Hand-over after the visit to the carpet and liner plant

The customer trims moulded car carpets and felt wheel-arch liners by hand and wants that automated. They need a three-arm waterjet trimming cell: a closed booth in which three robot arms cut with plain water at 380 MPa. We would sell about 20 cells a year, at €400,000 each ex works. The arms must be our own build, because the plants want one source for service.

**Work**
- The first part is a felt liner 610 mm long and 440 mm high. Its cut edge must lie within 1 mm.
- Later tools need a working area of at least 1.8 by 0.7 m.
- Each arm carries 10 kg on an ISO 9409-1-50-4-M6 flange.
- The plant runs two shifts and trims about one part a minute.

**Tool change**
- A fork truck changes the tools from the front. Its forks are 150 by 60 mm and adjustable.
- The clear opening must be at least 3.4 m wide and 2.3 m high.
- A tool must come back to within 0.2 mm.

**Site**
- The floor space is 6.5 m wide and 5.5 m deep, including all that sticks out, with the operator's panel at rest. The cell may stand 4.8 m high. The hall's crane lifts its hook to 7 m.
- The floor takes 12 t in all.
- Everything comes in through a gate 3.5 m wide and 3.5 m high.
- The site supplies 400 V three-phase and air at 0.6 MPa. Its extraction plant pulls 10 kPa through a 100 mm hose.
- It is wet inside, with felt fibres everywhere.

**Safety**
- Nobody may be able to reach a live jet. People do walk in to clear parts.
- Any place that service staff climb to must meet EN ISO 14122.

The arms' own control cabinets stand elsewhere and are not part of this job.

# The design

**What the brief asks of the machine**

1. **Fatigue comes first.** One part a minute for 16 hours on 250 days is 240,000 cycles a year. Whatever carries the water past a moving joint must stay below its endurance limit.

2. **The load on an arm.** I estimate 40 kg for the lower arm, 30 kg for the elbow with its motors, 23 kg for the forearm with its shafts and coils, 6 kg for the wrist and 10 kg for the payload. The last four make 69 kg beyond the elbow.

**Fitting it all on 6.5 by 5.5 m**

3. **Arms on the walls.** The table rim is 3040 wide in a booth 4200 wide inside, which leaves 580 on each side. An arm base is 610 by 731, so floor mounting fails at the sides. Hanging the arms from the roof would shake 3.3 m beams that I need for the pump. Two arms face each other and the third hangs on the rear wall, all centred 2250 high. Each sits on a welded pedestal, bolted to two 200 x 200 x 12.5 studs.

4. **Pump and chillers on the roof.** Behind the booth, the 900 deep pump would leave 5.5 − 4.92 = 0.58 m to work on it. Along the right wall it would stand in the way of the operator's panel, which swings there. If one 160 x 250 x 5 roof beam carried all 1.4 t at mid-span, it would see 13.7 kN × 3286 / 4 / 284,000 mm³ = 40 MPa.

5. **A roll-up door.** Two hinged leaves 1.9 m wide would need 6.5 m of depth. The curtain and hem weigh 57 kg, so the roll needs at most 57 × 9.81 × 0.115 = 64 N m. That is the gearmotor's full rating; its peak is 130.

6. **A booth in bolted sections.** Three walls, a lintel, two roof halves, the table, pedestals and ladder pass the gate separately. The tallest wall is 3.04 m. Only the guardrail is welded on site.

**Moving 10 kg without a heavy elbow**

7. **Parallel links.** The third axis's drive sits at the shoulder and works the elbow through a crank 240 long, a rod and an equal lever at the elbow. Axis 2 then holds (40 × 0.35 + 69 × 0.705) × 9.81 = 0.61 kN m, against 0.95 rated. A drive at the elbow would add at least 24 kg there and the forearm's own moment, which takes axis 2 to about 1.0.

8. **One gearbox for axes 1 to 3.** An 8 N m motor drives through 81/20 × 36.75 = 149 to 1. The current is limited to 950 N m rated and 2450 peak. At 150°/s the motor turns at 3720 rpm, of 4500 allowed. An idler sets the motor 255 aside, which keeps the reducer's centre free for the cables through axis 1. Stretched out, the arm loads the axis 1 bearing with an estimated 1.73 kN m, of 2.45 allowed.

9. **Wrist motors behind the elbow.** Three 1 N m motors drive concentric shafts, so no motor sits next to the jet. With its centre 100 mm beyond the flange, the payload asks 98 N × 0.185 m = 18 N m of axes 4 and 5, which are rated 50 and 45.

**Water at 380 MPa through six moving joints**

10. **Coiled steel tube.** Swivels would put a wearing seal at every joint. Instead, 6.35 mm cold-drawn tube, rated 455 MPa, winds and unwinds. Its bending stress is E r θ / L, and I work to about 300 MPa. That this is below the endurance limit with 380 MPa inside is not shown; the flexing test under Duty must settle it.
   - Axis 1 turns ±45° on 2903 mm of free tube: 166 MPa.
   - Axis 2 turns ±105° about its middle on 4562 mm: 246 MPa.
   - Axis 3 turns ±62.5° on 2903 mm: 230 MPa.
   - Axis 4 turns ±140° on 5663 mm: 264 MPa.
   - Axis 6 turns ±180° on about 7250 mm: 266 MPa.

11. **Close turns on the forearm.** Axis 4 needs at least 4990 mm of free tube for 300 MPa, which is 7.7 turns. Half the forearm has six pitches of 44. I wind four close turns into the outermost pitch and get 8.75 free turns. Three more loose turns pass the wrist.

12. **Jets.** A 0.17 mm orifice passes about 0.8 L/min, so three jets use 2.4 of the pump's 3.8.

**Tools that come back to the same place**

13. **Ramps, then pins.** Two ramps at the rear and one at each end bring the pallet within 4 mm, once the truck has pushed it back. Two 29.92 mm locators then enter 30 mm bushes, one slotted so that pitch errors cannot jam it. Two air locks pull the pallet down. The fork pockets are 208 by 108 inside.

14. **A sucked nest.** The liner covers 36 holes of 30 mm. At 10 kPa they hold it with 254 N, against about 12 N from the jet. The tool plate is 10 mm stainless on two ribs. Its widest clear span is 288 mm, which sees 0.01 × 288² × 0.75 / 10² = 6 MPa.

**Making it at 20 cells and 60 arms a year**

The €400,000 aim rules out die-casting tools at this volume. It also decides the shared gearbox and the booth of stock sections.

- Base, lower arm, crank, rod and forearm: sand-cast ductile iron, for stiffness. They need draft, even walls and machining stock.
- Turntable and frame: sand-cast grey iron.
- Covers, elbow housing and wrist fork: sand-cast aluminium, to save weight. One casting serves as both gear cover and drum cover.
- Shafts and spur gears: 42CrMo4, turned, the gears hobbed, most with ground seats.
- Booth and table: S235 box section, sawn, welded and painted, with laser-cut sheets.
- Fixture box and nest: stainless 304.
- Bought: reducers, motor windings and rotors, brakes, resolvers, bearings, bevel sets, valves, pump, chillers, door curtain and drive, light curtains, panel.

**Cables and hoses**

- Eight cables, the water tube and the air line pass axis 1 through a 44 mm sleeve.
- The two wrist cables hang in free loops of 690 and 345 mm across axes 2 and 3.
- A board in each base reads the six resolvers.
- Stop buttons, light curtains and door switch share a two-channel loop that dumps the pressure and, by a leg that is not in the model, stops the arms.

**Order of assembly and service**

1. Set down the table, bolt on the walls and lintel, then the pedestals.
2. Lower the roof halves, weld the rail, fit the ladder.
3. Build each arm on the bench, hang it on two guide sleeves and bolt it.
4. Fork in the fixture, then crane up pump and chillers. Over a 4.15 m rail, the 1.24 m pump leaves 1.6 m for slings under the 7 m hook.
5. Fit door and panel, wire, flush, master the arms and prove the stops.

For service, the arm is propped first, because the screws of axis 3's drum also hold an elbow pin, and each motor holds its axis's brake. The drums of axes 2 and 3 come off with their coils, and the forearm's coils once the guides round them and the cutting head are off. The coil in the base needs the arm taken off the wall. The motors of axes 2 and 3 come off after four screws and one plug each.

**Check against the brief**

- Payload 10 kg: met on holding torque of axes 2, 4 and 5, with its centre up to 100 mm beyond the flange; acceleration to be tested. Not shown at 50 mm off axis 6: the load's 4.9 N m and the coil's 7 or so take all of the 12 rated, so its gears and key must be recalculated for more.
- Water at 380 MPa: tube rated 455, couplings 414; to be proved under pressure.
- Reach over the liner: its farthest corner is 1.35 m from arm 2's shoulder, and the wrist reaches 1.45 m. Approach angles to be tested.
- Edge within 1 mm: to be tested. Gear play, without that of the gearheads, gives about 0.24 mm each way from axis 4 and 0.16 from axis 5.
- Working area: size met, 1.99 by 0.79 m inside the seal; reach over all of it to be tested.
- Tool flange: met on its diameters, threads and pin hole; the 5 mm depth of its recess is to be checked.
- Opening: met, about 3.7 by 2.60 m, beside the cord that hangs from the door's bottom bar.
- Forks: met, 150 by 60 in pockets of 208 by 108.
- Tool return: met on fits, about 0.05 mm each way.
- Floor space and height: met, 5.76 by 4.92 m and 4.31 m.
- Mass: met, about 10 t estimated.
- Gate: met, 3.04 m of 3.5.
- Supplies, air and suction: 400 V, 0.6 MPa and the 100 mm hose fit. The site must confirm power for 37 + 2 × 5 + 0.75 = 48 kW besides the arms, and an airflow that keeps 10 kPa behind porous felt.
- Wet and fibres: sealed joints and a booted wrist; to be tested.
- Live jets: curtain, light curtains and stop loop are in place; to be proved on site. The light curtains start 370 above the floor; their lowest beam must come down to 300, or someone can crawl in unseen.
- EN ISO 14122: missed. The guardrail is 1050 high and should be 1100. The rungs stand 162 off the wall sheet and should stand 200. The 3.05 m ladder has its cage. The rail posts' feet still need a load test. Guardrail, gate, ladder stiles and cage must all reach 1100 above the deck, the gate's middle bar must rise by 20 to keep the gap above it under 500, and the ladder must stand 40 further out, which still fits the floor at 4.96 m deep. None of this, nor the angle limit under Duty, is in the model that follows yet, and all of it must be there before release.
- Duty: the time for each part is to be tested. Single-axis coil stresses are below 300 MPa, except that axis 5 at ±80° reaches about that limit by estimate. Axes 5 and 6 at their ends together exceed it, so programs must avoid that in every cycle. I treat coils as wear parts. Because a coil could burst at 380 MPa, the controllers must block every pair of axis 5 and 6 angles at which strain gauges on the tube show more than the limit. The jet lies on axis 6, so this costs approach angles only where axis 5 alone exceeds it. A flexing test under pressure must set the number of cycles after which each coil is changed.
- Own arms: met, from our castings and bought drives.
- Price: not costed. Shared castings, one gearbox and stock sections serve it.

Two more points stay open. The coils and walls cut the arms' ranges, and the reach tests must show that enough is left. A runaway on axis 1 bends a stop pin that must then be replaced; the lug overlaps it by only 12 mm, so whether it still stops the arm must be worked out before release.

design.py (build123d, millimetres) builds the pieces and their assembly, and ends with product, the parts list, where each made piece names the folder of its shop programs. Its other words: bodies: what moves as one, the first standing still; joins: how the copies of a body hold; joints: a tree, each at 0 in the pose drawn; loops: pins that close a linkage; couples: gears, screws, belts and cables; cables: drawn only; order: each copy with the way it comes from, and how far; show: about six seconds of the product at work; stands: false if it is held, hung or bolted down; mounted: what a wall, door or bench holds; slings: cloth or cord fast to two bodies; carries: the load of its use; yearly: how many are made in a year; spec: the ratings, loads, sizes and flows of such a product; drives: what moves each axis; tools: tool points with their payload. Part 1 of 6:

FILE: design.py
"""Waterjet trimming cell: a steel booth with three wall-mounted six-axis parallel-link arms, a vacuum fixture, a roll-up door and the pump on its roof."""

import math
from bisect import bisect
from itertools import accumulate
from typing import NamedTuple

from build123d import *


# ---------------------------------------------------------------- ways to write sizes
CUT, COMMON = Mode.SUBTRACT, Mode.INTERSECT
FOOT = (Align.CENTER, Align.CENTER, Align.MIN)
CENTRE = [(0, 0)]
SIDE = Plane.XZ  # sketches in x and z; its offsets count toward -y
LEFT, RIGHT = Plane.XZ.rotated((0, 0, 180)), Plane.XZ  # their normals are +y and -y
AHEAD = Plane.YZ  # sketches in y and z; its offsets count along x
PITCH = {3: 0.5, 4: 0.7, 5: 0.8, 6: 1, 8: 1.25, 10: 1.5, 12: 1.75, 16: 2}  # ISO 261
CLEARANCE = {3: 3.4, 4: 4.5, 5: 5.5, 6: 6.6, 8: 9, 10: 11, 12: 13.5, 16: 17.5}  # ISO 273
HEAD = {3: (5.5, 2.5), 4: (7, 3), 5: (8.5, 4), 6: (10, 5), 8: (13, 6), 10: (16, 8), 12: (18, 10), 16: (24, 14)}  # ISO 4762: head and key
NUT = (10, 16, 8.4)  # ISO 4032: thread, flats, height
TIGHT, SLIP, LEAD_IN = 0.02, 0.06, 0.5  # press, play of a pilot, chamfer
SEAT, BOND = 0.01, 0.05  # a small bearing's seat (m5), and the gap for retaining compound
GEAR_SLIP, GEAR_BOND = 0.02, 0.03  # play and gap of what centres the wrist's spur gears
STOCK, DRAFT = 3, 1.5  # on castings
EDGE_BREAK = 0.4  # on the cut edges of sheets that a hand meets
DIAMOND_PLAY, DIAMOND_LAND = 0.04, 1.5  # a diamond pin's head bears on two lands, across the line to the round pin; so the holes' distance may be off by 0.10 at 8 across, and 0.07 at 6


class Screws(NamedTuple):
    """A pattern of cap screws: where their heads bear (z points out), and how much they clamp before the thread begins."""
    d: int
    length: int
    under: Location
    points: list
    grip: float

    def on(self, place):
        return self._replace(under=place * self.under)


class Dowels(NamedTuple):
    """A round pin and a diamond pin: the joint face (z points to the piece that is set on them), and how deep they are pressed in under it."""
    d: int
    length: int
    face: Location
    points: list
    sunk: float

    def on(self, place):
        return self._replace(face=place * self.face)


def polar(r, angle, centre=(0, 0)):
    return centre[0] + r * math.cos(math.radians(angle)), centre[1] + r * math.sin(math.radians(angle))


def ring(d, count, first=0):
    return [polar(d / 2, first + 360 * k / count) for k in range(count)]


def corners(a, b):
    return [(a / 2, b / 2), (-a / 2, b / 2), (-a / 2, -b / 2), (a / 2, -b / 2)]


def up(z):
    return Pos(0, 0, z)


def down(z):
    return Pos(0, 0, z) * Rot(180, 0, 0)


def axes(origin, x, z):
    return Location(Plane(origin, x_dir=x, z_dir=z))


def on_coil(size, turn):
    """A place in the middle of a coil's tube: y runs along the tube, z outward."""
    radius, pitch, _ = size
    return Rot(0, 0, 360 * turn) * axes((radius, 0, pitch * turn), (0, -pitch, 2 * math.pi * radius), (1, 0, 0))


def stepped(outside, inside=None, edge=LEAD_IN, plain=0):
    """Half section of a turned piece as (r, z). Outside and inside are written z, diameter, z, diameter, ... z; every outer corner gets a lead-in, but for those of one plain diameter."""
    def line(steps):
        return [(d / 2, z) for z0, d, z1 in zip(steps[::2], steps[1::2], steps[2::2]) for z in (z0, z1)]
    sharp, points = line(outside) + line(inside or (outside[0], 0, outside[-1]))[::-1], []
    for a, b, c in zip(sharp[-1:] + sharp, sharp, sharp[1:] + sharp[:1]):
        convex = (b[0] - a[0]) * (c[1] - b[1]) > (b[1] - a[1]) * (c[0] - b[0])
        if convex and b[0] and 2 * b[0] != plain and min(math.dist(a, b), math.dist(b, c)) > 1.9 * edge > 0:
            points += [tuple(u + (v - u) * edge / math.dist(b, p) for u, v in zip(b, p)) for p in (a, c)]
        else:
            points.append(b)
    return points


# ---------------------------------------------------------------- the arm: axes
SHOULDER_X, SHOULDER_Z, LOWER_ARM, ELBOW_RISE, FOREARM, WRIST, CRANK = 100, 615, 705, 135, 755, 85, 240
# Each coil is fitted unstressed at the middle of its axis's range, and has its number of turns for fatigue.
# The controller also keeps the sum of axes 2 and 3 between -65 and 130; beyond it crank and tie rod would meet the frame, or the wrist the base.
RANGES = [(-45, 45), (-100, 110), (-60, 65), (-140, 140), (-80, 80), (-180, 180)]
SPEEDS = [150, 150, 150, 360, 360, 450]
TORQUES = [(950, 2450)] * 3 + [(50, 110), (45, 85), (12, 22)]  # N m, rated and peak; motors of 8 / 24 and 1 / 3 N m, their current limited to what reducers, teeth and keys bear
# Stretched out, the arm hangs on the bearing of axis 1 with 1730 N m, of 2450 allowed and 4900 in an emergency stop; there axis 2 is ramped at 7 rad/s2.
POSES = [(-19, 20, 23, 0, -45, 0), (2, -18, 60, 0, -45, 0), (31, 43, -28, 0, -45, 0)]
PAYLOAD = 10

# bearings: bore, outside, width
BEARINGS = {"6000": (10, 26, 8), "6002": (15, 32, 9), "6003": (17, 35, 10), "6205": (25, 52, 15), "6805": (25, 37, 7),
            "3202": (15, 35, 16), "3204": (20, 47, 20.6), "32006": (30, 55, 17), "61911": (55, 80, 13), "61916": (80, 110, 16)}
SMALL_BEARINGS = ("6000", "6002", "6003", "6205", "6805")
KEY_W, KEY_L, KEY_SUNK = 5, 12, 3  # DIN 6885 A
SEALS = {"Motor seal": (30, 45, 7), "Sleeve seal": (50, 62, 7), "Crank seal": (90, 110, 8), "Elbow seal": (38, 55, 7), "Forearm seal": (90, 110, 8)}  # DIN 3760: shaft, bore, width
SPACERS = {"Shaft shim": (10, 14, 0.5), "Idler shim": (15, 20, 10), "Tilt spacer": (15, 20, 6)}  # bore, outside, width; picked in steps of 0.02 to set the bevels' mesh
CIRCLIP, CIRCLIP_GROOVE = (14.3, 19, 1), 1.1  # DIN 471 for a shaft of 15: groove, outside, width

# the gearbox of axes 1 to 3; z runs from the reducer's output face to the motor, x toward the motor
MODULE, PINION_TEETH, IDLER_TEETH, WHEEL_TEETH, REDUCER_RATIO, BACKLASH = 2, 20, 77, 81, 36.75, 0.12
IDLER_X = MODULE * (WHEEL_TEETH + IDLER_TEETH) / 2
MOTOR_X = IDLER_X + MODULE * (IDLER_TEETH + PINION_TEETH) / 2
OUTPUT_D, CASE_D, CASE_FLANGE_D, SLEEVE_D, RECESS = 176, 199, 250, 70, 4
BOX_BACK, CASE_SEAT, CASE_FLANGE, IDLER_SEAT, OUTPUT_TOP, BOX_FACE, MOTOR_SEAT = 8, 32, 50, 70, 70, 100, 114
IDLER_PIN_D, IDLER_PIN_END, IDLER_BEARING_Z, IDLER_LAND = 20, 48, 74, 28
CASE_SCREWS = Screws(8, 40, up(CASE_FLANGE), ring(228, 8, 22.5), CASE_FLANGE - CASE_SEAT)
OUTPUT_SCREWS = Screws(10, 80, up(58), ring(140, 8, 22.5), 58)
WHEEL_SEAT, WHEEL_WEB, WHEEL_TOP, WHEEL_RECESS_D, INPUT_FLANGE_D = 76, 91, 96, 114, 106
WHEEL = stepped((WHEEL_SEAT, MODULE * (WHEEL_TEETH + 2), WHEEL_TOP), (WHEEL_SEAT, SLEEVE_D, WHEEL_WEB, WHEEL_RECESS_D, WHEEL_TOP))
WHEEL_SCREWS = Screws(5, 20, up(WHEEL_WEB), ring(90, 4, 45), WHEEL_WEB - WHEEL_SEAT)  # the wheel slides over the input's pilot and key; at 7 kN each the screws hold 150 N m on its flange, against the motor's peak of 97
IDLER = stepped((72, MODULE * (IDLER_TEETH + 2), 96), (72, 41, IDLER_BEARING_Z, 47 - TIGHT, 96))
IDLER_PIN = stepped((IDLER_PIN_END, IDLER_PIN_D + SEAT, IDLER_BEARING_Z + BEARINGS["3204"][2], 27, 98.5))
GREASE_AT, GREASE_PLUG = (170, 45), (10, 8)  # filling hole M10 x 1
SLEW_Z, SLEW_ANGLE, HUB_Y, MOTOR_ANGLE = 200, 145, 90, 235
BOXES = [axes((0, 0, SLEW_Z), (*polar(1, SLEW_ANGLE), 0), (0, 0, 1)),
         *[axes((SHOULDER_X, side * HUB_Y, SHOULDER_Z), (polar(1, MOTOR_ANGLE)[0], 0, polar(1, MOTOR_ANGLE)[1]), (0, side, 0)) for side in (1, -1)]]

# the motor of axes 1 to 3, from its flange
MOTOR_D, MOTOR_FLATS, MOTOR_PILOT, STATOR_D, MOTOR_END, SHIELD_END, CAP_END, CAP_FLATS = 126, 130, 80, 106, 112, 122, 178, 128
MOTOR_HOUSING = stepped((-4, MOTOR_PILOT - SLIP, 0, 164, 12, MOTOR_D, MOTOR_END), (-4, 45 - TIGHT, 9, 52 - TIGHT, 24, 96, 30, STATOR_D + 2 * BOND, MOTOR_END))
PINION_SPAN, WHEEL_KEY = (-39, -17), 12
MOTOR_SHAFT = stepped((PINION_SPAN[0], MODULE * (PINION_TEETH + 2), PINION_SPAN[1], 30, 9, 25 + SEAT, 24, 24 + 2 * TIGHT, 100, 22, 108, 17 + SEAT, 118, 15 - BOND, 144, 8 - BOND, 160))
CAP_PLAN, CAP_FLOOR = ring(CAP_FLATS / math.cos(math.pi / 8), 8, 22.5), CAP_END - 6
BRAKE_D, BRAKE_END, BRAKE_FLAT, LEAD_R, GLAND_Z, GLAND_D = 84, 150, (126, 144, 6.5), 47, 152, 25
BRAKE_PILOT, SLIM_BRAKE_PILOT, MOTOR_PLUG = 28, 18, (23, 8, 16, 44)  # the brakes' pilots centre the resolvers; the plug's thread, its start, its end and the plug's back
MOTOR_SHIELD = stepped((108, STATOR_D - TIGHT, MOTOR_END, MOTOR_D, SHIELD_END), (108, 35 - TIGHT, 118, BRAKE_PILOT, SHIELD_END))
MOTOR_SCREWS = Screws(8, 25, up(12), ring(146, 4, 45), 12)
CAP_SCREWS = Screws(5, 80, up(CAP_END), ring(116, 4, 45), CAP_END - MOTOR_END)  # their heads stand on the cap, bedded in sealant; 2.2 of wall lies between each and the hollow
BRAKE_SCREWS = Screws(4, 35, up(BRAKE_END), ring(70, 3, 60), BRAKE_END - SHIELD_END)
MOTOR_EARTH = Screws(4, 10, Rot(0, 0, 50) * Pos(47.5, 0, SHIELD_END + 1) * Rot(0, 0, -95), CENTRE, 1)
RESOLVER_D, RESOLVER_L, RESOLVER_SUNK = 26.5, 14, 4  # size 11
MOTOR_AT = Pos(MOTOR_X, 0, MOTOR_SEAT)
CAP_SOCKET = axes((CAP_FLATS / 2, 0, GLAND_Z), (0, 1, 0), (1, 0, 0))

# base
BASE_PLAN = [(0, 0, 285), (-210, 255, 50), (-210, -255, 50)]  # outlines are belts round circles: x, y, radius
BASE_CROWN = [(0, 0, 222), (-215, 180, 40), (-215, -180, 40)]
BASE_SKIRT, BASE_H, BASE_WALL, BASE_REAR, BASE_BOX_W, BASE_BOX_H, NECK_D, BASE_CEILING, CABLE_WAY = 24, 156, 11, -446, 400, 195, 210, 138, 44
CROWN_T, CROWN_CONE, NECK_ROOT, NECK_BLEND, NECK_DRAFT = 16, 190, 174, 20, 3  # the crown thickens from this radius to the neck's root, and runs into the neck in a blend
# In an emergency stop the blend sees 36 MPa and the rib's ends 60, in iron that yields at 320; the arm's weight tilts the neck 0.17 mrad.
CROSS_RIB = (-212, -199, 104)  # under the front of the plug box, it carries the crown's rear edge: from, to, lower edge
FOOT_SCREWS = Screws(16, 70, up(42), [(-210, 260), (-210, -260), (240, 0)], 42)
BASE_COVER_T, GUIDE_SLEEVE_D, GUIDE_SLEEVE_SPAN, GUIDE_SLEEVES = 3, 24, (-9, 9), FOOT_SCREWS.points[:2]
BASE_BOX = (250, BASE_BOX_W, 36, (BASE_REAR + 125, 0))
BASE_COVER_SCREWS = Screws(4, 12, down(-BASE_COVER_T), [(x, side * (BASE_BOX_W - BASE_WALL) / 2) for x in (-395, -320) for side in (1, -1)] + [(BASE_REAR + 12, y) for y in (-140, -47, 47, 140)], BASE_COVER_T)  # round the plug box; the foot screws clamp the rest
SLEW_SCREWS = Screws(10, 50, down(SLEW_Z - 32), OUTPUT_SCREWS.points, 32)
# Axis 1 stops where a lug under the turntable meets one of two pins in the crown. They are unhardened, and bend to take a runaway
SLEW_STOP, SLEW_STOP_R, SLEW_PIN, SLEW_PIN_FLOOR, SLEW_PIN_BOSS = RANGES[0][1] + 5, 140, (25, 70), 134, (22, 128)  # the pin: diameter, length; its boss: radius, underside
SLEW_LUG_SPAN, SLEW_LUG_HALF, SLEW_LUG_R, SLEW_LUG_Z = (128, 156), 13, 6, 192  # its corners: their radii from the axis, their angle either side, their rounding; its underside
SLEW_LUG = [(*polar(r, 180 + side * SLEW_LUG_HALF), SLEW_LUG_R) for side in (1, -1) for r in SLEW_LUG_SPAN[::side]]
SLEW_PINS = [polar(SLEW_STOP_R, 180 + side * (SLEW_STOP + SLEW_LUG_HALF + math.degrees(math.asin((SLEW_LUG_R + SLEW_PIN[0] / 2) / SLEW_STOP_R)))) for side in (1, -1)]
PLUG_FACE = axes((BASE_REAR + 10, 0, 95), (0, -1, 0), (-1, 0, 0))
PLUG_PLATE, PLUG_WINDOW = (290, 130, 6), (244, 96)
PLUG_SCREWS = Screws(6, 16, up(PLUG_PLATE[2]), corners(268, 104), PLUG_PLATE[2])
SOCKETS, SOCKET_D, SOCKET_H, UNION_AT, AIR_AT = [(100, 18), (38, 18)], 32, 32, (92, -26), (52, -26)
PUSH_IN, PUSH_IN_D = (6.1, 16), 12  # socket with collet and O-ring for 6 mm air hose, ISO 14743: bore and depth, and its release ring
AIR_BULKHEAD = (14, -26, 12)  # M14 x 1: thread, and its two ends from the plate's outer face
AIR_STOPS = [PLUG_PLATE[2] + end - math.copysign(PUSH_IN[1], end) for end in AIR_BULKHEAD[1:]]  # where the inner and the outer hose end
BOARD_PLUG, RESOLVER_PLUGS = (-46, -33), [(16 * k - 45, 32) for k in range(6)]
BOARD, BOARD_AT, BOARD_HOLES, BOARD_GAP = (120, 80, 1.6), (-48, 0), corners(110, 70), 10
CELL_AT, CELL_HOLES = (10, -22), (10.4, 27.4)  # the holder of a CR123A: its plus pin, and its two holes from there

# turntable, its lid and the frame
TABLE_Z, LID_Z = SLEW_Z + BOX_FACE, SLEW_Z + MOTOR_SEAT
SLEW_MOTOR = polar(MOTOR_X, SLEW_ANGLE)
TURNTABLE_RIM = [(80, 100, 88), (*SLEW_MOTOR, 92), (-190, -10, 92), (-60, -100, 88), (80, -100, 88)]
TURNTABLE_FOOT = [(35, 36, 100), (-196, 136, 72), (-172, 5, 72), (-35, -38, 100), (35, -36, 100)]
TURNTABLE_WALL, TURNTABLE_BAND = 10, 30
TURNTABLE_RESTS = [[(*polar(130, side * 42), 10)] for side in (1, -1)]  # the casting stands on these two and on the stop lug while it is milled
FRAME_SCREWS = Screws(10, 70, down(LID_Z - 52), [(x, y) for x, y in ((135, 90), (135, -90), (45, 162), (45, -162), (-60, 162), (-60, -166))], 52)
LID_SCREWS = Screws(8, 30, up(LID_Z), [*[polar(78, SLEW_ANGLE + a, SLEW_MOTOR) for a in (-90, 0, 90)], (-266, -20), (-160, -108)], LID_Z - TABLE_Z)
LID_DOWELS = Dowels(8, 40, up(TABLE_Z), [(-8, 164), (-8, -164)], 13)  # through the lid and on into the frame
FRAME_DOWELS = LID_DOWELS._replace(face=down(LID_Z), sunk=LID_DOWELS.sunk + 1)
CABLE_SLEEVE = stepped((SLEW_Z + 0.5, SEALS["Sleeve seal"][0], TABLE_Z, 52 - BOND, LID_Z, 58, LID_Z + 4), (SLEW_Z + 0.5, CABLE_WAY, LID_Z + 4))
HARNESS, HARNESS_D, HOSE_X, HARNESS_SEAL = ring(30, 8), (5, 9, 5, 9, 5, 9, 8, 9), 4, (LID_Z - 8, LID_Z + 4)  # eight cables lie in the sleeve, round the water tube and the air line
FRAME_SIDE = [(135, 338, 29), (SHOULDER_X, SHOULDER_Z, 172), (-62, 752, 40), (*polar(MOTOR_X, MOTOR_ANGLE, (SHOULDER_X, SHOULDER_Z)), 92), (-85, 338, 29)]
FRAME_SLOT = [(-200, 340), (142, 340), (186, 457), (400, 457), (400, 900), (-200, 900)]
FRAME_Y, FRAME_WALL, CHEEK_ROOM = HUB_Y + BOX_FACE, 11, (20, 76)
COVER_PLAN, COVER_DOME = [(0, 0, 164), (MOTOR_X, 0, 87)], [(0, 110), (161, 110), (157, 124), (132, 130), (66, 134), (0, 134)]
COVER_HOLLOW, DRUM_SEAT = [(0, 90), (124, 90), (118, 117), (60, 121), (0, 121)], 132
COVER_SCREWS = Screws(8, 35, up(MOTOR_SEAT), [polar(147, 42.5 + 25 * k) for k in range(12)] + [(MOTOR_X, 75), (MOTOR_X, -75)], MOTOR_SEAT - BOX_FACE)
COVER_DOWELS = Dowels(8, 24, up(BOX_FACE), [(178, 98), (178, -98)], 12)
EYE_T, EYE_AT = 8, (-38, 790)
EYE_SCREWS = Screws(8, 25, Location(RIGHT.offset(FRAME_Y + EYE_T)), [(-80, 738), (-52, 752)], EYE_T)

# lower arm, crank and tie rod; rows: z, back, front, right, left, fullness
ARM_ROWS = [(0, -80, 92, -54, 80, 4), (118, -68, 100, -56, 79, 4.5), (235, -62, 98, -57, 73, 5), (353, -60, 88, -57, 66, 5), (470, -58, 76, -56, 60, 5), (588, -52, 61, -54, 55, 4.5), (LOWER_ARM, -43, 43, -50, 50, 4)]
ARM_WALL, HUB_R, HUB_RIGHT, KNUCKLE_R, KNUCKLE_Y = 8, 101, 60, 50, 62
ARM_PORTS, ARM_PORT_D, PORT_BOSS_D, PORT_L, PORT_SEAL_L, PORT_NOSE, PORT_SQUEEZE = [(-69, 150), (-57, 560)], 50, 66, 18, 10, 3, 3  # the wrist's two cables pass the back wall in a seal at each: x of the face, and z
PORT_FACES, CABLE_LANE = [axes((x, 0, z), (0, 1, 0), (-1, 0, 0)) for x, z in ARM_PORTS], 6
SHOULDER_LOOP, ELBOW_LOOP = 690, 345  # free lengths of these cables across axes 2 and 3, the same in every arm
ARM_DRAINS = [axes((x, 0, z), (0, 1, 0), (1, 0, 0)) for x, z in ((96, 0), (97, 73), (50, 656))]  # in the front wall, which hangs lowest: in the hub and at both ends of the hollow
CLAMP_PADS = [(20, 84, 285), (8, 68, 520)]
CLAMP_SCREWS = Screws(6, 35, up(24), [(-14, 0), (14, 0)], 24)
COUPLING, COUPLING_L = (42, 36, 20), 76  # body, and length over both 9/16-18 glands; the tube's ends are coned 60 degrees and threaded 1/4-28 left
COUPLING_SCREWS = Screws(6, 30, up(COUPLING[2]), CLAMP_SCREWS.points, COUPLING[2])
FRAME_COUPLING = axes((-78, FRAME_Y, 690), (-1, 0, 0), (0, 1, 0))
GUIDE_PLAN, GUIDE_T = [(-24, 8, 16), (24, 8, 16), (60, -92, 14), (-50, -92, 14)], 4
CRANK_PLAN, CRANK_Y, ROD_SEAT_Y, CRANK_BEARING_Y = [(0, 0, 102), (-CRANK, 0, 37)], 64, 58, 35
CRANK_SHOULDER = CRANK_BEARING_Y + BEARINGS["61916"][2]
ROD_ROWS = [(z, x - d, x + d, -11, 11, 3) for z, x, d in ((0, 0, 22), (88, -10, 17), (176, -18, 16), (264, -12, 16), (352, 4, 16), (441, 8, 16), (529, 6, 16), (617, 2, 18), (LOWER_ARM, 0, 22))]
ROD_Y, ROD_HALF, ROD_EYE_R = ROD_SEAT_Y - 11, 13, 33
ROD_HOLD = Screws(5, 30, Location(RIGHT.offset(ROD_HALF)), [(-8, 70), (2, LOWER_ARM - 70)], 2 * ROD_HALF)  # two holes that hold the rod while it is bored
SHOULDER_SCREW = (20, 30, 16, 22)  # ISO 7379: shoulder and its length, thread and its length
SHOULDER_FLOOR = ROD_SEAT_Y - BEARINGS["3204"][2] + SHOULDER_SCREW[1] + 0.5

# elbow housing and forearm: x runs along the forearm
AXIS_4 = axes((0, 0, ELBOW_RISE), (0, 0, 1), (1, 0, 0))  # z along the forearm, x away from the elbow
WRIST_MODULE, WRIST_TEETH, GEARHEAD_RATIO = 1.5, [(17, 63), (22, 58), (27, 53)], 16  # pinion and wheel of axes 4, 5, 6
# A spur mesh has 0.10 of backlash and binds when its centres close by 0.14; its fits and pins take 0.05 of that, hardening 0.05. At the nozzle it is 0.24 each way on axis 4, and 0.16 on axis 5.
WRIST_BACKLASH, BEVEL_BACKLASH = 0.05, 0.01  # off each tooth; the bevels are lapped in sets, and shimmed
MOTOR_RING = WRIST_MODULE * sum(WRIST_TEETH[0]) / 2
MOTOR_SPOTS = ring(2 * MOTOR_RING, 3)
CASE_REAR, PLATE_REAR, HOUSING_END, GEAR_FLOOR, FRONT_BEARING_X = -50, -62, 192, 1, 166
HOUSING_ROWS = [(CASE_REAR - STOCK - 3, 60, 45, 77), (8, 60, 45, 77), (34, 14, 66, 76), (110, 6, 67, 72), (HOUSING_END + STOCK + 3, 3, 63, 65)]  # x, lobes' offset and radius, belly
EAR_SIDE, TAIL_SIDE = [(0, 0, 54), (72, 104, 24), (-18, 104, 26)], [(0, 0, 55), (-CRANK, 0, 37)]
EAR_IN, EAR_OUT, EAR_PAD, EAR_GAP_Z = 64, 88, 90, 57
ELBOW_SEAL_Y, SHIM_T = KNUCKLE_Y - SEALS["Elbow seal"][2], 0.5  # the shims under the pins' heads are picked to preload the rollers by 0.03
CONE_Y = ELBOW_SEAL_Y - 1
CUP_Y, EAR_FACE = CONE_Y - BEARINGS["32006"][2], EAR_PAD - SHIM_T
ELBOW_PIN = stepped((CUP_Y + 1, 30 + SEAT, CONE_Y, 38 - SLIP / 2, EAR_PAD, 76, EAR_PAD + 8))
DRUM_HOLES = ring(58, 4, 45)
PIN_SCREWS = Screws(6, 20, up(EAR_PAD + 8), DRUM_HOLES, 8)
PLATE_SCREWS = Screws(6, 25, down(PLATE_REAR), [polar(66, a + b) for a in (60, 180, 300) for b in (-11, 11)], CASE_REAR - PLATE_REAR)
PLATE_DOWELS = Dowels(6, 16, down(CASE_REAR), [polar(66, a) for a in (60, 300)], 8)
TUBE_D, TUBE_END, TUBE_REAR, TUBE_PILOT, TUBE_FLANGE_D = 104, 650, -17, 94, 136
TUBE_OUTSIDE = (TUBE_REAR, 50 - GEAR_BOND, 0, 55 + TIGHT, 13, 64, 160, 80 + TIGHT, 182, 90, 196, TUBE_D, TUBE_END - 16, TUBE_FLANGE_D, TUBE_END)
TUBE_CORE = [(14, -60), (14, 30), (23, 50), (24, 160), (44, 215), (44, TUBE_END + 50)]
RELIEF_D, RELIEF_END = 33, 44  # round the tilt shaft; the bore runs out where the core is 3.8 wider all round
TUBE = stepped(TUBE_OUTSIDE, (TUBE_REAR, 37 - SEAT, TUBE_REAR + 7, RELIEF_D, RELIEF_END, 28, TUBE_END - 8, TUBE_PILOT, TUBE_END))
# Axis 4 stops at 162 degrees either way, where a pin in the tube meets the tip of a screw in the housing's belly; the pin passes through the front bearing
TUBE_STOP_X, TUBE_NECK_R, TUBE_STOP_SEAT = 32, TUBE_OUTSIDE[5] / 2, 68
TUBE_STOP_PIN = Dowels(10, 18, axes((TUBE_NECK_R, 0, TUBE_STOP_X), (0, 0, 1), (1, 0, 0)), CENTRE, 11)
TUBE_STOP_SCREW = Screws(12, 35, axes((-TUBE_STOP_SEAT, 0, TUBE_STOP_X), (0, 0, 1), (-1, 0, 0)), CENTRE, 0)
TUBE_STOP_SUNK, TUBE_STOP_WALL = ELBOW_RISE - EAR_GAP_Z - TUBE_STOP_SEAT, 26
FORK_SCREWS = Screws(6, 25, up(TUBE_END + 10), ring(114, 4, 45), 10)
WHEEL_BORES = (50, 25 - TIGHT, 12 - TIGHT)  # the first is keyed and bonded, so that it leaves the bearing seat inside the tube round
WRIST_WHEELS = [stepped(outside, (outside[0], bore, outside[-1])) for outside, bore in zip(((-16, 97.5, -2, 64, 0), (-32, 90, -20, 28.6, TUBE_REAR), (-46, 82.5, -34, 20, -33)), WHEEL_BORES)]
PINION_SPANS, KEY_X = [(-17, -2), (-32, -19), (-47, -33)], [-9, -25, -39]
NEEDLE = (12, 16, 10)  # HK1210; the tips of the pinions of axes 4 and 5 run in one each
JOURNAL_END = GEAR_FLOOR + NEEDLE[2]
PINION_TIPS = [(NEEDLE[0], JOURNAL_END), (16, PINION_SPANS[0][1], NEEDLE[0], JOURNAL_END), ()]
PINION_SHANK, PINION_FLAT = 14 - GEAR_BOND, (PLATE_REAR - 18, PLATE_REAR + 6, 6)
WRIST_PINIONS = [stepped((PINION_FLAT[0], PINION_SHANK, PINION_FLAT[1], 17, a, WRIST_MODULE * (z + 2), b, *tip)) for (z, _), (a, b), tip in zip(WRIST_TEETH, PINION_SPANS, PINION_TIPS)]
FORK_BEARING_X, TILT_SHAFT_END, ROLL_SHAFT_END = FOREARM - 64, FOREARM - 39, FOREARM - 27
ROLL_NEEDLES = [TILT_SHAFT_END - NEEDLE[2] - back for back in (40, 0)]  # the roll shaft runs in two, which take the moment of its overhung bevel
TILT_SHAFT = stepped((-32, 25 + SEAT, TUBE_REAR + 7, 28, FORK_BEARING_X, 25 - GEAR_BOND, TILT_SHAFT_END), (-32, 15, ROLL_NEEDLES[0], 16 - TIGHT, TILT_SHAFT_END), 0.3)
ROLL_SHOULDERS = (CASE_REAR + SPACERS["Shaft shim"][2], -33, ROLL_NEEDLES[0] - 1)
ROLL_BEARING_X = CASE_REAR - BEARINGS["6000"][2]  # a ball bearing in the motor plate takes the bevel's thrust
TILT_FLAT, ROLL_FLAT = (FOREARM - 56, TILT_SHAFT_END, 11.5), (FOREARM - 38, ROLL_SHAFT_END, 5)
ROLL_SHAFT = stepped((ROLL_BEARING_X, 10 + SEAT, ROLL_SHOULDERS[0], 12, ROLL_SHOULDERS[1], 14, ROLL_SHOULDERS[2], 12, ROLL_FLAT[0], 12 - BOND, ROLL_SHAFT_END), edge=0.3, plain=14)

# the motor of axes 4 to 6, from its front face
SLIM_D, SLIM_END, SLIM_STATOR_D, GEARHEAD_D, GEARHEAD_END, END_SHIELD, SLIM_BRAKE_D, SLIM_BRAKE_END, END_COVER = 72, 172, 58, 56, 50, 184, 44, 204, 226
SLIM_HOUSING = stepped((0, SLIM_D - SLIP, SLIM_END), (0, GEARHEAD_D + 2 * BOND, GEARHEAD_END, 26 - SEAT, 58, 20, 62, 52, 72, SLIM_STATOR_D + 2 * BOND, SLIM_END), plain=20)
SLIM_SHAFT = stepped((28, 8 - BOND, GEARHEAD_END, 10 + SEAT, 58, 14 + TIGHT, SLIM_END, 10 + SEAT, SLIM_END + 8, 9 - BOND, SLIM_BRAKE_END - 6, 8 - BOND, SLIM_BRAKE_END + 10), edge=0.3)
SLIM_FLATS = [(28, 46, 3.2), (END_SHIELD + 2, SLIM_BRAKE_END - 6, 4.1)]
SLIM_FRONT_SCREWS = Screws(4, 16, down(-7), ring(64, 3, 60), 7)
SLIM_REAR_SCREWS = Screws(4, 20, up(END_SHIELD), ring(65, 3, 60), END_SHIELD - SLIM_END)
SLIM_BRAKE_SCREWS = Screws(3, 25, up(SLIM_BRAKE_END), ring(36, 3, 0), SLIM_BRAKE_END - END_SHIELD)
SLIM_AT = [Pos(*p, PLATE_REAR) * Rot(0, 0, 120 * k) * Rot(180, 0, 0) for k, p in enumerate(MOTOR_SPOTS)]
END_LOBE_R, END_WALL, SLIM_LEAD_R = 56, 5, 25.5
END_RIM, END_TOP = PLATE_REAR - END_SHIELD, PLATE_REAR - END_COVER
END_SCREWS = Screws(5, 45, down(PLATE_REAR - END_COVER + 6), ring(150, 3, 60), END_COVER - 6 - END_SHIELD)
END_EARTH = Screws(4, 10, down(END_RIM - 1), CENTRE, 1)
WRIST_PLUG, WRIST_GLAND_D = (32, 8, 16, 54), 32  # for the three motors' power; their resolvers have a plug of the main motors' size
POWER_GLAND, RESOLVER_GLAND = (Rot(0, 0, bay) * Pos(r, 0, PLATE_REAR - SLIM_END + 2) for r, bay in ((50, 180), (44, 300)))  # in two of the bays between the motors

# wrist, about its centre
BEVEL_TEETH, BEVEL_FACE = {"tilt pinion": 28, "tilt wheel": 64, "roll pinion": 18, "idler": 48}, 10
FORK_ROOT = [(0, -116), (TUBE_FLANGE_D / 2, -116), (TUBE_FLANGE_D / 2, -102), (66, -92), (40, -61), (31, -59), (24, -55), (0, -55)]
FORK_SIDE, FORK_IN, FORK_OUT, FORK_SEAT = [(0, 0, 29), (-70, 0, 33)], 45, 62, 48
TILT_SIDE, TILT_IN, TILT_OUT, NOSE = [(0, 0, 52), (70, -31, 3), (70, 31, 3)], 30, 42, (52, 62, 72, 64)  # nose: from, bridge, to, diameter
TILT_SCREWS = Screws(4, 16, Location(RIGHT.offset(TILT_IN + 7)), ring(50, 6, 30), 7)
IDLER_BEVEL_Y, TILT_PIN_D, TILT_BORES, TILT_CLIP_Y, NOSE_SEAT = 4, 18, (17.97, 14.97), FORK_SEAT + BEARINGS["6002"][2], NOSE[2] - BEARINGS["3202"][2]
IDLER_HUB_D, IDLER_LIP, IDLER_BACK = 44, (30, 2), IDLER_BEVEL_Y + BEARINGS["3202"][2]  # the idler's bearing lies in the plane of its two meshes; the lip (bore, width) passes their thrust on to it
TILT_PIN_LAND = 6 - TILT_IN
TILT_PIN = stepped((-TILT_CLIP_Y - 3, 15 + SEAT, -TILT_OUT, TILT_PIN_D + SEAT, TILT_PIN_LAND, TILT_PIN_D - 0.5, IDLER_BEVEL_Y, 15 + SEAT, TILT_CLIP_Y + 3), edge=0.3)
TILT_GROOVES = [(CIRCLIP[0], z, z + CIRCLIP_GROOVE) for z in (-TILT_CLIP_Y - CIRCLIP_GROOVE, TILT_CLIP_Y)]
RETAINER_D, RETAINER_T, FLANGE_BACK = 66, 1.5, 77
RETAINER_SCREWS = Screws(3, 8, up(NOSE[2] + RETAINER_T), ring(44, 4, 45), RETAINER_T)
# Every pleat runs all round, so the boot has 340 of cloth and more on each side; a tilt of 80 degrees takes 270. Its small cuff passes over the tool flange, and gives 3% over the retainer's rim.
BOOT_T, BOOT_R, PLEAT, PLEATS, BOOT_TAPER, BAND_W, BAND_T = 1, 72, 9, 18, (6, 2), 7, 0.6  # the taper: so many folds at the nose, each so much smaller
BOOT_CUFFS = [(TUBE_FLANGE_D, TUBE_END - FOREARM - 12), (NOSE[3], NOSE[2] - BAND_W - 0.5)]  # diameter, and where its band begins
FLANGE = stepped((27, 12 - BOND, 37.5, 15 + SEAT, NOSE[2], 21, FLANGE_BACK, 63, WRIST), (27, 0, WRIST - 5, 31.5, WRIST))  # ISO 9409-1-50-4-M6
FLANGE_FLAT, FLANGE_GROOVE = (27, 37.5, ROLL_FLAT[2]), (CIRCLIP[0], NOSE_SEAT - CIRCLIP_GROOVE, NOSE_SEAT)
ADAPTER = stepped((WRIST - 4, 31.5 - SLIP, WRIST, 63, WRIST + 14))
TOOL_SCREWS, TOOL_DOWEL = Screws(6, 16, up(WRIST + 8), ring(50, 4, 45), 8), (25, 0)
VALVE_D, VALVE_END, NOZZLE_END, NOZZLE_THREAD = 38, WRIST + 62, WRIST + 140, 10
ORIFICE_D, ORIFICE_L, SEAL_LAND = 8.5, 3, 4  # the mount passes the nut's thread, whose core is 8.9; 18 N m on the nut press the land with 660 MPa
NOZZLE_FLATS = (NOZZLE_END - 28, NOZZLE_END - 16, 5)  # for a spanner of 10
WATER_INLET, AIR_INLET, PORT_FLOOR = VALVE_END - 20, WRIST + 26, VALVE_END - 12
# The tube's cone is sharper than its seat, and seals at its tip, with its shoulder 2 clear of the valve: 25 N m press it in with 8.6 kN, of which the water takes 3.1, and leave 450 MPa on a band 1 wide.
NOZZLE_BORE, TIP_D, TIP_ANGLE, SEAT_D, SEAT_ANGLE = 2, 3.2, 58, 9, 60
TIP_CONE, SEAT_CONE = (2 * math.tan(math.radians(angle / 2)) for angle in (TIP_ANGLE, SEAT_ANGLE))
NOZZLE_SEAT = [(d / 2, PORT_FLOOR - (SEAT_D - d) / SEAT_CONE) for d in (NOZZLE_BORE, SEAT_D)]
NOZZLE_TIP = [(d / 2, PORT_FLOOR - (SEAT_D - TIP_D) / SEAT_CONE + (d - TIP_D) / TIP_CONE) for d in (TIP_D, 8.6)]
NOZZLE = [(NOZZLE_BORE / 2, NOZZLE_TIP[0][1]), *NOZZLE_TIP, (4.3, VALVE_END - NOZZLE_THREAD - 0.7), (5, VALVE_END - NOZZLE_THREAD), (5, VALVE_END + 2), (6, VALVE_END + 2),
          (6, NOZZLE_END - NOZZLE_THREAD - 2), (5, NOZZLE_END - NOZZLE_THREAD - 2), (5, NOZZLE_END - 1.7), (4.3, NOZZLE_END - 1), (SEAL_LAND / 2, NOZZLE_END), (NOZZLE_BORE / 2, NOZZLE_END)]
NOZZLE_RELIEFS = [(8.4, VALVE_END, VALVE_END + 2), (8.4, NOZZLE_END - NOZZLE_THREAD - 2, NOZZLE_END - NOZZLE_THREAD)]

# water coils
HP_TUBE, HP_WALL = 6.35, 2.1  # 1/4 inch high-pressure tube, cold drawn to 690 MPa yield and rated 455 MPa
DRUM_COIL, SHOULDER_COIL = ((88, 8.5, turns) for turns in (6, 9))  # radius, pitch, turns: of axes 1 and 3, and of axis 2, which turns furthest
DRUM_D, DRUM_FLOOR, DRUM_ENDS = 130, 6, 19
DRUM_L, SHOULDER_DRUM_L = (pitch * turns + DRUM_ENDS for _, pitch, turns in (DRUM_COIL, SHOULDER_COIL))
DRUM, SHOULDER_DRUM = (stepped((0, DRUM_D, length - 6, 208, length), (0, CABLE_WAY, DRUM_FLOOR, 108, length)) for length in (DRUM_L, SHOULDER_DRUM_L))
DRUM_SCREWS = Screws(6, 16, up(DRUM_FLOOR), DRUM_HOLES, DRUM_FLOOR)
DRUM_ON_COVER, COIL_START = up(DRUM_SEAT) * Rot(0, 0, MOTOR_ANGLE), 6
FOREARM_COIL, COIL_X, COIL_SWELL = (103, 44, 12), 212, 8  # radius, pitch, length in pitches; a coil swells and shrinks as its axis turns
CLOSE_TURNS = 4  # so many turns lie in the first pitch of the forearm's coil, and in the last
CLOSE_COIL = (FOREARM_COIL[0], FOREARM_COIL[1] / CLOSE_TURNS, CLOSE_TURNS)
COIL_TAIL = 0.2  # of a turn; the tube comes in lengths of 6 to 8 m, so two are coupled on the middle collar, where the coil does not flex
COIL_LENGTH = (*FOREARM_COIL[:2], FOREARM_COIL[2] / 2 - COIL_TAIL)
OPEN_COIL = (*FOREARM_COIL[:2], COIL_LENGTH[2] - 1)
WRIST_COIL = (80, 3)  # the forearm's coil runs on in free turns round the wrist, which bend with axis 5: last radius, turns
SPACER_L, BRACKET_T, BRACKET_PLAN = 35, 6, [(0, 0, 58), (-150, 104, 50), (-290, 104, 28)]
BRACKET_Y, BRACKET_HOLE, BRACKET_HOLE_D = EAR_PAD + 8 + SPACER_L + BRACKET_T / 2, (150, 68), 10  # for the air line, behind the sweep of the combs
AIR_D, AIR_TURNS = 6, (54, 675, 122, 104)  # the air line's loose turns round the drum's spacer: radius and angle with axis 3 at zero, first and last y
BRACKET_COUPLING = Pos(-130, 104, BRACKET_T) * Rot(0, 0, 70)
ELBOW_COUPLING = Location(LEFT) * up(BRACKET_Y - BRACKET_T / 2) * BRACKET_COUPLING
SPACER = stepped((0, 76, SPACER_L), (0, CABLE_WAY, SPACER_L))
ELBOW_DRUM_SCREWS = Screws(6, 65, up(EAR_PAD + 8 + SPACER_L + BRACKET_T + DRUM_FLOOR), DRUM_HOLES, 8 + SPACER_L + BRACKET_T + DRUM_FLOOR)
COMB_IN, COMB_OUT, COMB_T, COMB_SLOT, COMB_ANGLES = 70, 125, 12, 8, (45, 135, 225, 315)
COMB_OVER_BOOT = 88  # at each end the close turns and the open one next to them lie free under the comb's back, and the tooth over the boot is short
COLLAR_L, COLLAR_TEETH = 46, (1, 5, 8)
COLLAR = stepped((-COLLAR_L / 2, 2 * COMB_IN, COLLAR_L / 2), (-COLLAR_L / 2, TUBE_D + 0.1, COLLAR_L / 2))
DRUM_FLAT, COLLAR_FLAT, COLLAR_FLATS = DRUM_D / 2 - 1.5, COMB_IN - 2, (0, 90, 270)
# Each coil is anchored between a saddle and a clip, whose grooves follow its curve. The clip stands on its heel and on the tube, with a gap under its two screws:
# at 4.5 N m they squeeze the tube with 4 kN, which holds 16 N m of bending, against the coil's 7.
CLIP_X, CLIP_L, CLIP_BACK, CLIP_GAP, CLIP_HEEL, CLIP_HOLES = (-4.5, 13), 24, 11, 1, 2, [(7, -6), (7, 6)]  # from the tube's middle
DRUM_CLIP, SHOULDER_CLIP = (Screws(5, 45, up(COIL_START) * on_coil(size, size[2] - 0.75) * up(CLIP_BACK), CLIP_HOLES, size[0] + CLIP_BACK - DRUM_FLAT) for size in (DRUM_COIL, SHOULDER_COIL))
COLLAR_CLIPS = [Screws(5, 60, on_coil(FOREARM_COIL, turn) * Rot(0, 0, 180 * (turn > 0)) * up(CLIP_BACK), CLIP_HOLES, FOREARM_COIL[0] + CLIP_BACK - COLLAR_FLAT) for turn in (-0.25, 0.25)]
COLLAR_COUPLING = axes((COLLAR_FLAT, 0, 0), (0, 0, -1), (1, 0, 0))
COMB_SCREWS = [Screws(5, 65, Rot(0, 0, a) * Pos(COMB_OUT, 0, (k - 1.5) * FOREARM_COIL[1] / 4) * Rot(0, 90, 0), CENTRE, COMB_OUT - COMB_IN) for k, a in enumerate(COMB_ANGLES)]

# ---------------------------------------------------------------- the booth
WIDTH, DEPTH, DECK_Z, DECK_T, SHEET_T = 4600, 3690, 3050, 6, 3
SIDE_X, EAVES = WIDTH / 2, DECK_Z - DECK_T
FRONT_POST, REAR_POST, BEAM, HEAD_BEAM, STUD, ROOF_BEAM, PURLIN = (350, 250, 8), (400, 300, 8), (200, 200, 6), (200, 350, 6), (200, 200, 12.5), (160, 250, 5), (100, 150, 4)  # box sections: width, height, wall
SIDE_SPAN, FRONT_SPAN, REAR_SPAN = DEPTH - FRONT_POST[1] - REAR_POST[1], WIDTH - 2 * FRONT_POST[0], WIDTH - 2 * REAR_POST[0]
WALL_X, WALL_Y = SIDE_X - BEAM[0], DEPTH - BEAM[0]
BEAM_LEVELS, HEAD_Z = (100, 1060, 1840), EAVES - HEAD_BEAM[1] / 2
STUD_FOOT, WALL_RIB, WALL_RIB_Z = BEAM_LEVELS[2] + BEAM[1] / 2, (80, 60, 4), 2375
BAY, PURLIN_Y = (2 * WALL_X - 3 * ROOF_BEAM[0]) / 4, (700, 1590, 2500)
BAY_X = [(k - 1.5) * (BAY + ROOF_BEAM[0]) for k in range(4)]
ROOF_BEAM_X = [k * (BAY + ROOF_BEAM[0]) for k in (-1, 0, 1)]
LOWER_SHEET, UPPER_SHEET, PANE, REAR_SHEET, LAP, MULLION, MULLION_Y = (100, 1060), (1840, 2800), (1110, 1790), (100, 2800), 40, (40, 40, 3), 950
DECK_W, DECK_HOLE_D, DECK_HOLES = WIDTH / 4, 120, (DEPTH / 2, 3000)
ANCHOR_LUG, ANCHOR_Y = (120, 120, 20), (370, DEPTH - 420)  # for M20 floor anchors
DUCT_X, DUCT_Z = (REAR_SPAN + 2 * LAP) / 8, 330
DECK_X = [(k - 1.5) * DECK_W for k in range(4)]
DECK_PORTS = [(DECK_X[0], DECK_HOLES[0]), (DECK_X[3], DECK_HOLES[0]), (DECK_X[2], DECK_HOLES[1])]

LAMP_L, LAMP_SCREWS = 480, Screws(4, 8, up(3), [(-250, 0), (250, 0)], 3)

# The booth travels as three walls, a lintel, two roof halves, the table, the pedestals and the ladder, each welded and painted at the works, and is bolted up on site; only the guardrail is welded there.
SPLICE_T, BEAM_SEAT, SEAT_L = 10, (140, 80, 6), 80  # end plates, and the seats that the roof beams are lowered on
REAR_BEAM_L, LINTEL_L = REAR_SPAN - 2 * SPLICE_T, FRONT_SPAN - 2 * SPLICE_T
WALL_FLANGE, WALL_FLANGE_SCREWS = (280, EAVES), Screws(10, 20, up(SPLICE_T), [(-105, 400 * (k - 3.5)) for k in range(8)], SPLICE_T)
LINTEL_PLATE, LINTEL_SCREWS = (236, 420), Screws(10, 20, up(SPLICE_T), [(102, 160), (102, 0), (102, -180), (10, -180), (-82, -180)], SPLICE_T)
SKID_END, SKID_SCREWS = (220, 100), Screws(8, 20, up(SPLICE_T), corners(170, 44), SPLICE_T)
DECK_SCREWS = Screws(8, 16, up(DECK_T), [(x, end * (DEPTH - HEAD_BEAM[0]) / 2) for x in (-480, -190, 100) for end in (1, -1)], DECK_T)
EAVES_SCREWS = DECK_SCREWS._replace(points=[((DECK_W - HEAD_BEAM[0]) / 2, DEPTH * (k - 1.5) / 4) for k in range(4)])
DECKS = [Pos(x, DEPTH / 2, EAVES) * Rot(0, 0, 180 * (x < 0)) for x in DECK_X]

# pedestals, in the coordinates of the arm's foot: x down, z out of the wall
ARM_Y, ARM_Z, PEDESTAL_L, PEDESTAL_W, FACE_T, BOX_T, BACK_PLATE, BACK_HOLE, HATCH, GUSSET = 1330, 2250, 400, 600, 28, 12, (920, 1000, 20), 340, (400, 170), (155, 200)
FEET = [axes((PEDESTAL_L - WALL_X, ARM_Y, ARM_Z), (0, 0, -1), (1, 0, 0)), axes((WALL_X - PEDESTAL_L, ARM_Y, ARM_Z), (0, 0, -1), (-1, 0, 0)), axes((0, WALL_Y - PEDESTAL_L, ARM_Z), (0, 0, -1), (0, -1, 0))]
BOX_L, STUD_Y, GUSSET_AT = PEDESTAL_L - BASE_COVER_T - FACE_T - BACK_PLATE[2], 440, 240
PEDESTAL_SCREWS = Screws(12, 35, up(BACK_PLATE[2]), [(x, y) for y in (STUD_Y, -STUD_Y) for x in (-400, -60, 280)], BACK_PLATE[2])
SLEEVE_SUNK = -GUIDE_SLEEVE_SPAN[0] - BASE_COVER_T
FACE_HOLD = Screws(8, 40, up(FACE_T), [(60, 240), (60, -240)], FACE_T)  # two holes that hold the face while it is milled

# guardrail and ladder
RAIL_POST, KNEE_RAIL, BALUSTER, TOE_BOARD, RAIL_H, RAIL_PITCH, KNEE_Z, BALUSTERS = (50, 50, 3), (30, 30, 2), (25, 25, 2), (30, 180, 2), 1050, 910, 848, 5
POST_FOOT = (100, 100, 8)  # the toe boards lie on these, and so leave a gap that drains the deck
RAIL_Z, RAIL_POST_L = DECK_Z + POST_FOOT[2], RAIL_H - RAIL_POST[1] - POST_FOOT[2]
CLEAT = (RAIL_POST[0], 160, 8)  # they tie the front corner posts to their feet and to the handrail, whose ends they close
CLEAT_SCREWS = Screws(8, 16, up(CLEAT[2]), [(0, 5), (0, 55)], CLEAT[2])
CLEATS = [axes((RAIL_POST[0] / 2, 0, z), (0, way_, 0), (1, 0, 0)) for z, way_ in ((52, 1), (RAIL_H - POST_FOOT[2] - CLEAT[1] / 2, -1))]
STILE, RUNG, RUNGS, LADDER_W, LADDER_OFF, LADDER_X = (30, 60, 3), (30, 30, 3), 11, 460, 150, SIDE_X - (RAIL_POST[0] + RAIL_PITCH) / 2
LADDER_PLATE, LADDER_SCREWS = (110, 230), Screws(8, 20, up(SPLICE_T), corners(80, 130), SPLICE_T)
# The ladder's safety cage, EN ISO 14122-4: hoops of flat bar, lapped onto the stiles' outer faces, with upright bars inside them
CAGE_D, CAGE_Z, CAGE_H, HOOP, HOOPS, CAGE_BAR, CAGE_BARS, CAGE_BAR_ANGLE = 700, 2290, 1800, (40, 8), 3, (40, 5), 5, 50
CAGE_BAR_SHORT = 10  # the bars end inside the first and the last hoop, where a fillet weld covers their cut edges
HOOP_LAP, HOOP_BEND, HOOP_SPLAY = 50, 20, 20  # from the stile's rear edge the hoop bends outward, and runs straight into its arc
HOOP_X, HOOP_R = LADDER_W / 2 + STILE[0] + HOOP[1] / 2, CAGE_D / 2 + CAGE_BAR[1] + HOOP[1] / 2  # of the bar's middle
HOOP_LEG = (polar(HOOP_R + HOOP_BEND, HOOP_SPLAY)[0] - HOOP_X - HOOP_BEND) / math.sin(math.radians(HOOP_SPLAY))
HOOP_START, HOOP_ARC = (HOOP_X, STILE[1] / 2 - HOOP_LAP), 180 + 2 * HOOP_SPLAY
CAGE_Y = STILE[1] / 2 + polar(HOOP_R + HOOP_BEND, HOOP_SPLAY)[1] + polar(HOOP_LEG, HOOP_SPLAY)[0]  # from the stiles to the arc's centre
CAGE_BAR_R = math.sqrt((HOOP_R - HOOP[1] / 2) ** 2 - (CAGE_BAR[0] / 2) ** 2) - CAGE_BAR[1]
GATE_OFF, GATE_TUBE, GATE_HINGE = 40, 30, (320, 780)  # from the hinge's axis to its post
GATE_AT = Pos(SIDE_X - RAIL_POST[0] - GATE_OFF, DEPTH - RAIL_POST[1] / 2, DECK_Z)
GATE_SCREWS = Screws(8, 60, Location(AHEAD.offset(GATE_OFF + RAIL_POST[0])), [(0, 360), (0, 740)], RAIL_POST[0])

# door
OPENING, DOOR_TRAVEL, CURTAIN_Y, ROLL_AT, ROLL_D, HOOD_X, HOOD_T, BRACKET_PLATE_T, DRIVE_BOX_W = 3800, 2590, -45, (-168, 2852), 230, 2026, 2, 6, 234
HOOD = [(-1, 3040), (-1, 3004), (-230, 3004), (-329, 2915), (-329, 2785), (-240, 2701), (-84, 2701)]  # middle of the sheet, y and z
DRIVE_HOOD, HOOD_BEND, HEM_H = HOOD[:4] + [(-329, 2450), (-290, 2412), (-4, 2412)], 3, 130
HOOD_L = HOOD_X - BRACKET_PLATE_T / 2 - 1  # two lengths, as the press brake takes them
HOODS = [Pos(k * (HOOD_L + 1) - HOOD_X, 0) for k in range(2)]
GUIDE_L, GUIDE_SECTION = 2698, [(0, 0), (120, 0), (120, -80), (0, -80), (0, -62), (52, -62), (52, -28), (0, -28)]
GUIDE_CHAMBER = [(56, -4), (116, -4), (116, -76), (56, -76)]
GUIDE_SCREWS = Screws(8, 16, Location(RIGHT.offset(4)), [(92, (k + 0.5) * GUIDE_L / 4) for k in range(4)], 4)
HOOD_SCREWS = Screws(6, 12, Location(RIGHT.offset(HOOD_T)), [(HOOD_L / 2 + 880 * k, 3024) for k in (-1, 0, 1)], HOOD_T)
DRIVE_HOOD_SCREWS = HOOD_SCREWS._replace(points=[(HOOD_X + 50, 3024), (HOOD_X + DRIVE_BOX_W - 46, 3024)])
ROLL_TUBE, ROLL_HALF, UNIT_T, UNIT_HOLES = (108, 4), 1945, 40.2, corners(83, 83)  # flanged bearing UCF206
UNIT_FLANGE, UNIT_HUB, UNIT_RING, UNIT_RACE, UNIT_HOLE_D = 14, 31, 38.1, (-24, -12), 12
ROLL_STUBS = [stepped((-20, 99.9, 0, 108, 10, 40, HOOD_X - BRACKET_PLATE_T - UNIT_T - ROLL_HALF, 30 + TIGHT, end)) for end in (73, 190)]
STUB_FLAT = (100, 190, 13)
IDLE_SCREWS, DRIVE_SCREWS = (Screws(10, length, up(t), UNIT_HOLES, t + UNIT_FLANGE) for length, t in ((35, BRACKET_PLATE_T), (45, BRACKET_PLATE_T + 10)))

# what hangs on the posts; x right, y up, z out of the post
CONTROL_BOX, CONTROL_AT, STATION, STATION_AT, SWITCH, SWITCH_AT = (260, 400, 150), (2155, 1668), (140, 210, 80), (2160, 1340), (54, 90, 46), [(-2178, z) for z in (2040, 1600, 1150)]
SEAM, LID_DEPTH, LID_SCREW_INSET = (2, 1), 20, 11  # the joint of a door, lid or frame: width and depth
CONTROL_SCREWS = Screws(6, 12, up(3), [(-100, 212), (100, 212), (-100, -212), (100, -212)], 3)
STATION_SCREWS, SWITCH_SCREWS = Screws(6, 12, up(3), [(-80, 0), (80, 0)], 3), Screws(6, 12, up(3), [(0, 55), (-18, -55)], 3)
CONTROL_BUTTONS = [("Green button", (-64, -100)), ("Stop button", (0, -108)), ("Black button", (64, -100))]
STATION_BUTTONS = [("Blue button", (0, 80)), ("Red button", (0, 38)), ("White button", (0, -6)), ("Stop button", (0, -58))]
WAY_D, POST_INLETS, POST_WAYS, SWING_WAY_Z, HOOD_WAY = 32, [(2010, 2560), (2060, 2560)], [(2120, 1760), (2190, 1760), (2155, 1715)], 1880, (2150, -30)  # holes for cables
SMALL_WAY_D, AIR_INLET_AT, BUSH_L, GRIP_L = 14, (-2010, 2560), FRONT_POST[2], 14
POST_EARTH = Screws(8, 12, axes((2035, FRONT_POST[1] + 2, 2470), (0, 0, 1), (0, 1, 0)), CENTRE, 2)  # on bare metal
INNER_STATION, INNER_STATION_AT, INNER_BUTTONS = (90, 180, 80), (2020, 1350), [("White button", (0, 58)), ("Blue button", (0, 14)), ("Stop button", (0, -42))]  # door up, all clear and stop, on the back of the right post
INNER_SCREWS, EDGE_WAY = Screws(6, 12, up(3), [(0, -100), (0, 100)], 3), axes((FRONT_SPAN / 2, 60, 1400), (0, -1, 0), (-1, 0, 0))
CLAMP_LINE_WAYS = [(-2045, z) for z in (880, 680, 480)]
CLAMP_LINES = [[(-1950, 330, 770), (-1700, 340, 530), (-1530, 380, 340), (-1340, 420, 270), (-1030, 480, 290), (-790, 560, 370), (-580, 640, 650), (-440, 690, 920)],
               [(-1960, 330, 500), (-1920, 330, 270), (-1720, 340, 160), (-1620, 340, 30), (-1430, 400, 70), (-1300, 450, 240), (-850, 520, 300), (-560, 620, 650), (-430, 690, 820)],
               [(-1970, 330, 280), (-1660, 310, 180), (-1400, 240, 10), (-1060, 340, 10), (-165, 350, 20), (-40, 450, 145), (100, 560, 390), (150, 640, 780), (260, 690, 950)]]
KEYPAD, KEYPAD_AT, BUTTON_D, BUTTON_L = (226, 112), (2, 80), 22, 30
INVERTER_X, INVERTER_Y, INVERTER_Z = (-110, 110), (30, 150), 70  # inverter and 24 V supply behind the keypad
TERMINALS_X, TERMINALS_Y, TERMINALS_Z = (30, 55), (-70, 60), 24  # terminal strip in the button box
BARRIER_L, BARRIER_AT, BARRIER_SCREWS = 1030, (215, 885), Screws(6, 12, up(3), [(0, -527), (0, 527)], 3)
SWING_AT, SWING_REACH, SWING_Z, PANEL, PANEL_Z = (SIDE_X + 85, FRONT_POST[1] / 2), 690, 2165, (635, 575, 160), 1488
SWING_SCREWS = Screws(8, 20, axes((SIDE_X + 12, SWING_AT[1], 2050), (0, 1, 0), (1, 0, 0)), corners(130, 130), 12)
PANEL_FRONT, SCREEN, SCREEN_AT = (525, 490, 5), (356, 272), (-4, 20)
TOUCH_GLASS, GLASS_UP, PANE_ROOM = (288, 194, 2), 3, 1.5  # the recess for the glass, and the room round its edge
PANEL_SCREWS = Screws(4, 12, up(PANEL_FRONT[2]), corners(505, 470), PANEL_FRONT[2])
PANEL_HOLE_D = 4.8  # ISO 273 coarse
SCREEN_SCREWS, PANEL_CORNER = Screws(4, 10, Pos(*SCREEN_AT) * down(0), corners(SCREEN[0] - 12, SCREEN[1] - 40), PANEL_FRONT[2]), 46
PANEL_BUTTONS = [("Black button", (-138, -164)), ("Red button", (-50, -164)), ("Stop button", (38, -164)), ("Green button", (126, -164))]

# table and fixture, about their middle
TABLE_W, TABLE_D, TABLE_H, TABLE_TUBE, TABLE_LEG, LOW_RAIL_Z, TABLE_POST_X, SKID_X, SKID_PLATE_W = 2880, 1320, 550, (100, 100, 4), (120, 100, 6), 200, 450, 1230, 410
PACKER = (TABLE_TUBE[0], LOW_RAIL_Z - 1.5 * TABLE_TUBE[1], 4)
RIM_BAR, RIM_W, RIM_D, PALLET_TUBE, PALLET_W, FORK_TUBE, FORK_X, FORK_CAP = (120, 25), 3040, 1380, (80, 40, 4), 2980, (220, 120, 6), 355, (280, 210, 12)
PALLET_Z, PALLET_Y = TABLE_H + RIM_BAR[1], TABLE_D / 2 - PALLET_TUBE[0] / 2
PALLET_TOP, PALLET_END_X, PALLET_SPAN = PALLET_Z + PALLET_TUBE[1], PALLET_W / 2 - PALLET_TUBE[0] / 2, TABLE_D - 2 * PALLET_TUBE[0]
POCKET_L, POCKET_TOP = TABLE_D - PALLET_TUBE[0], PALLET_Z + FORK_TUBE[1]  # the pockets run through to the rear tube
JOIST_X, EYEBOLT_X, EYEBOLT_Y = 900, 1300, 520
STRUT_X, STRUT_L = JOIST_X + PALLET_TUBE[0] / 2, PALLET_END_X - JOIST_X - PALLET_TUBE[0]
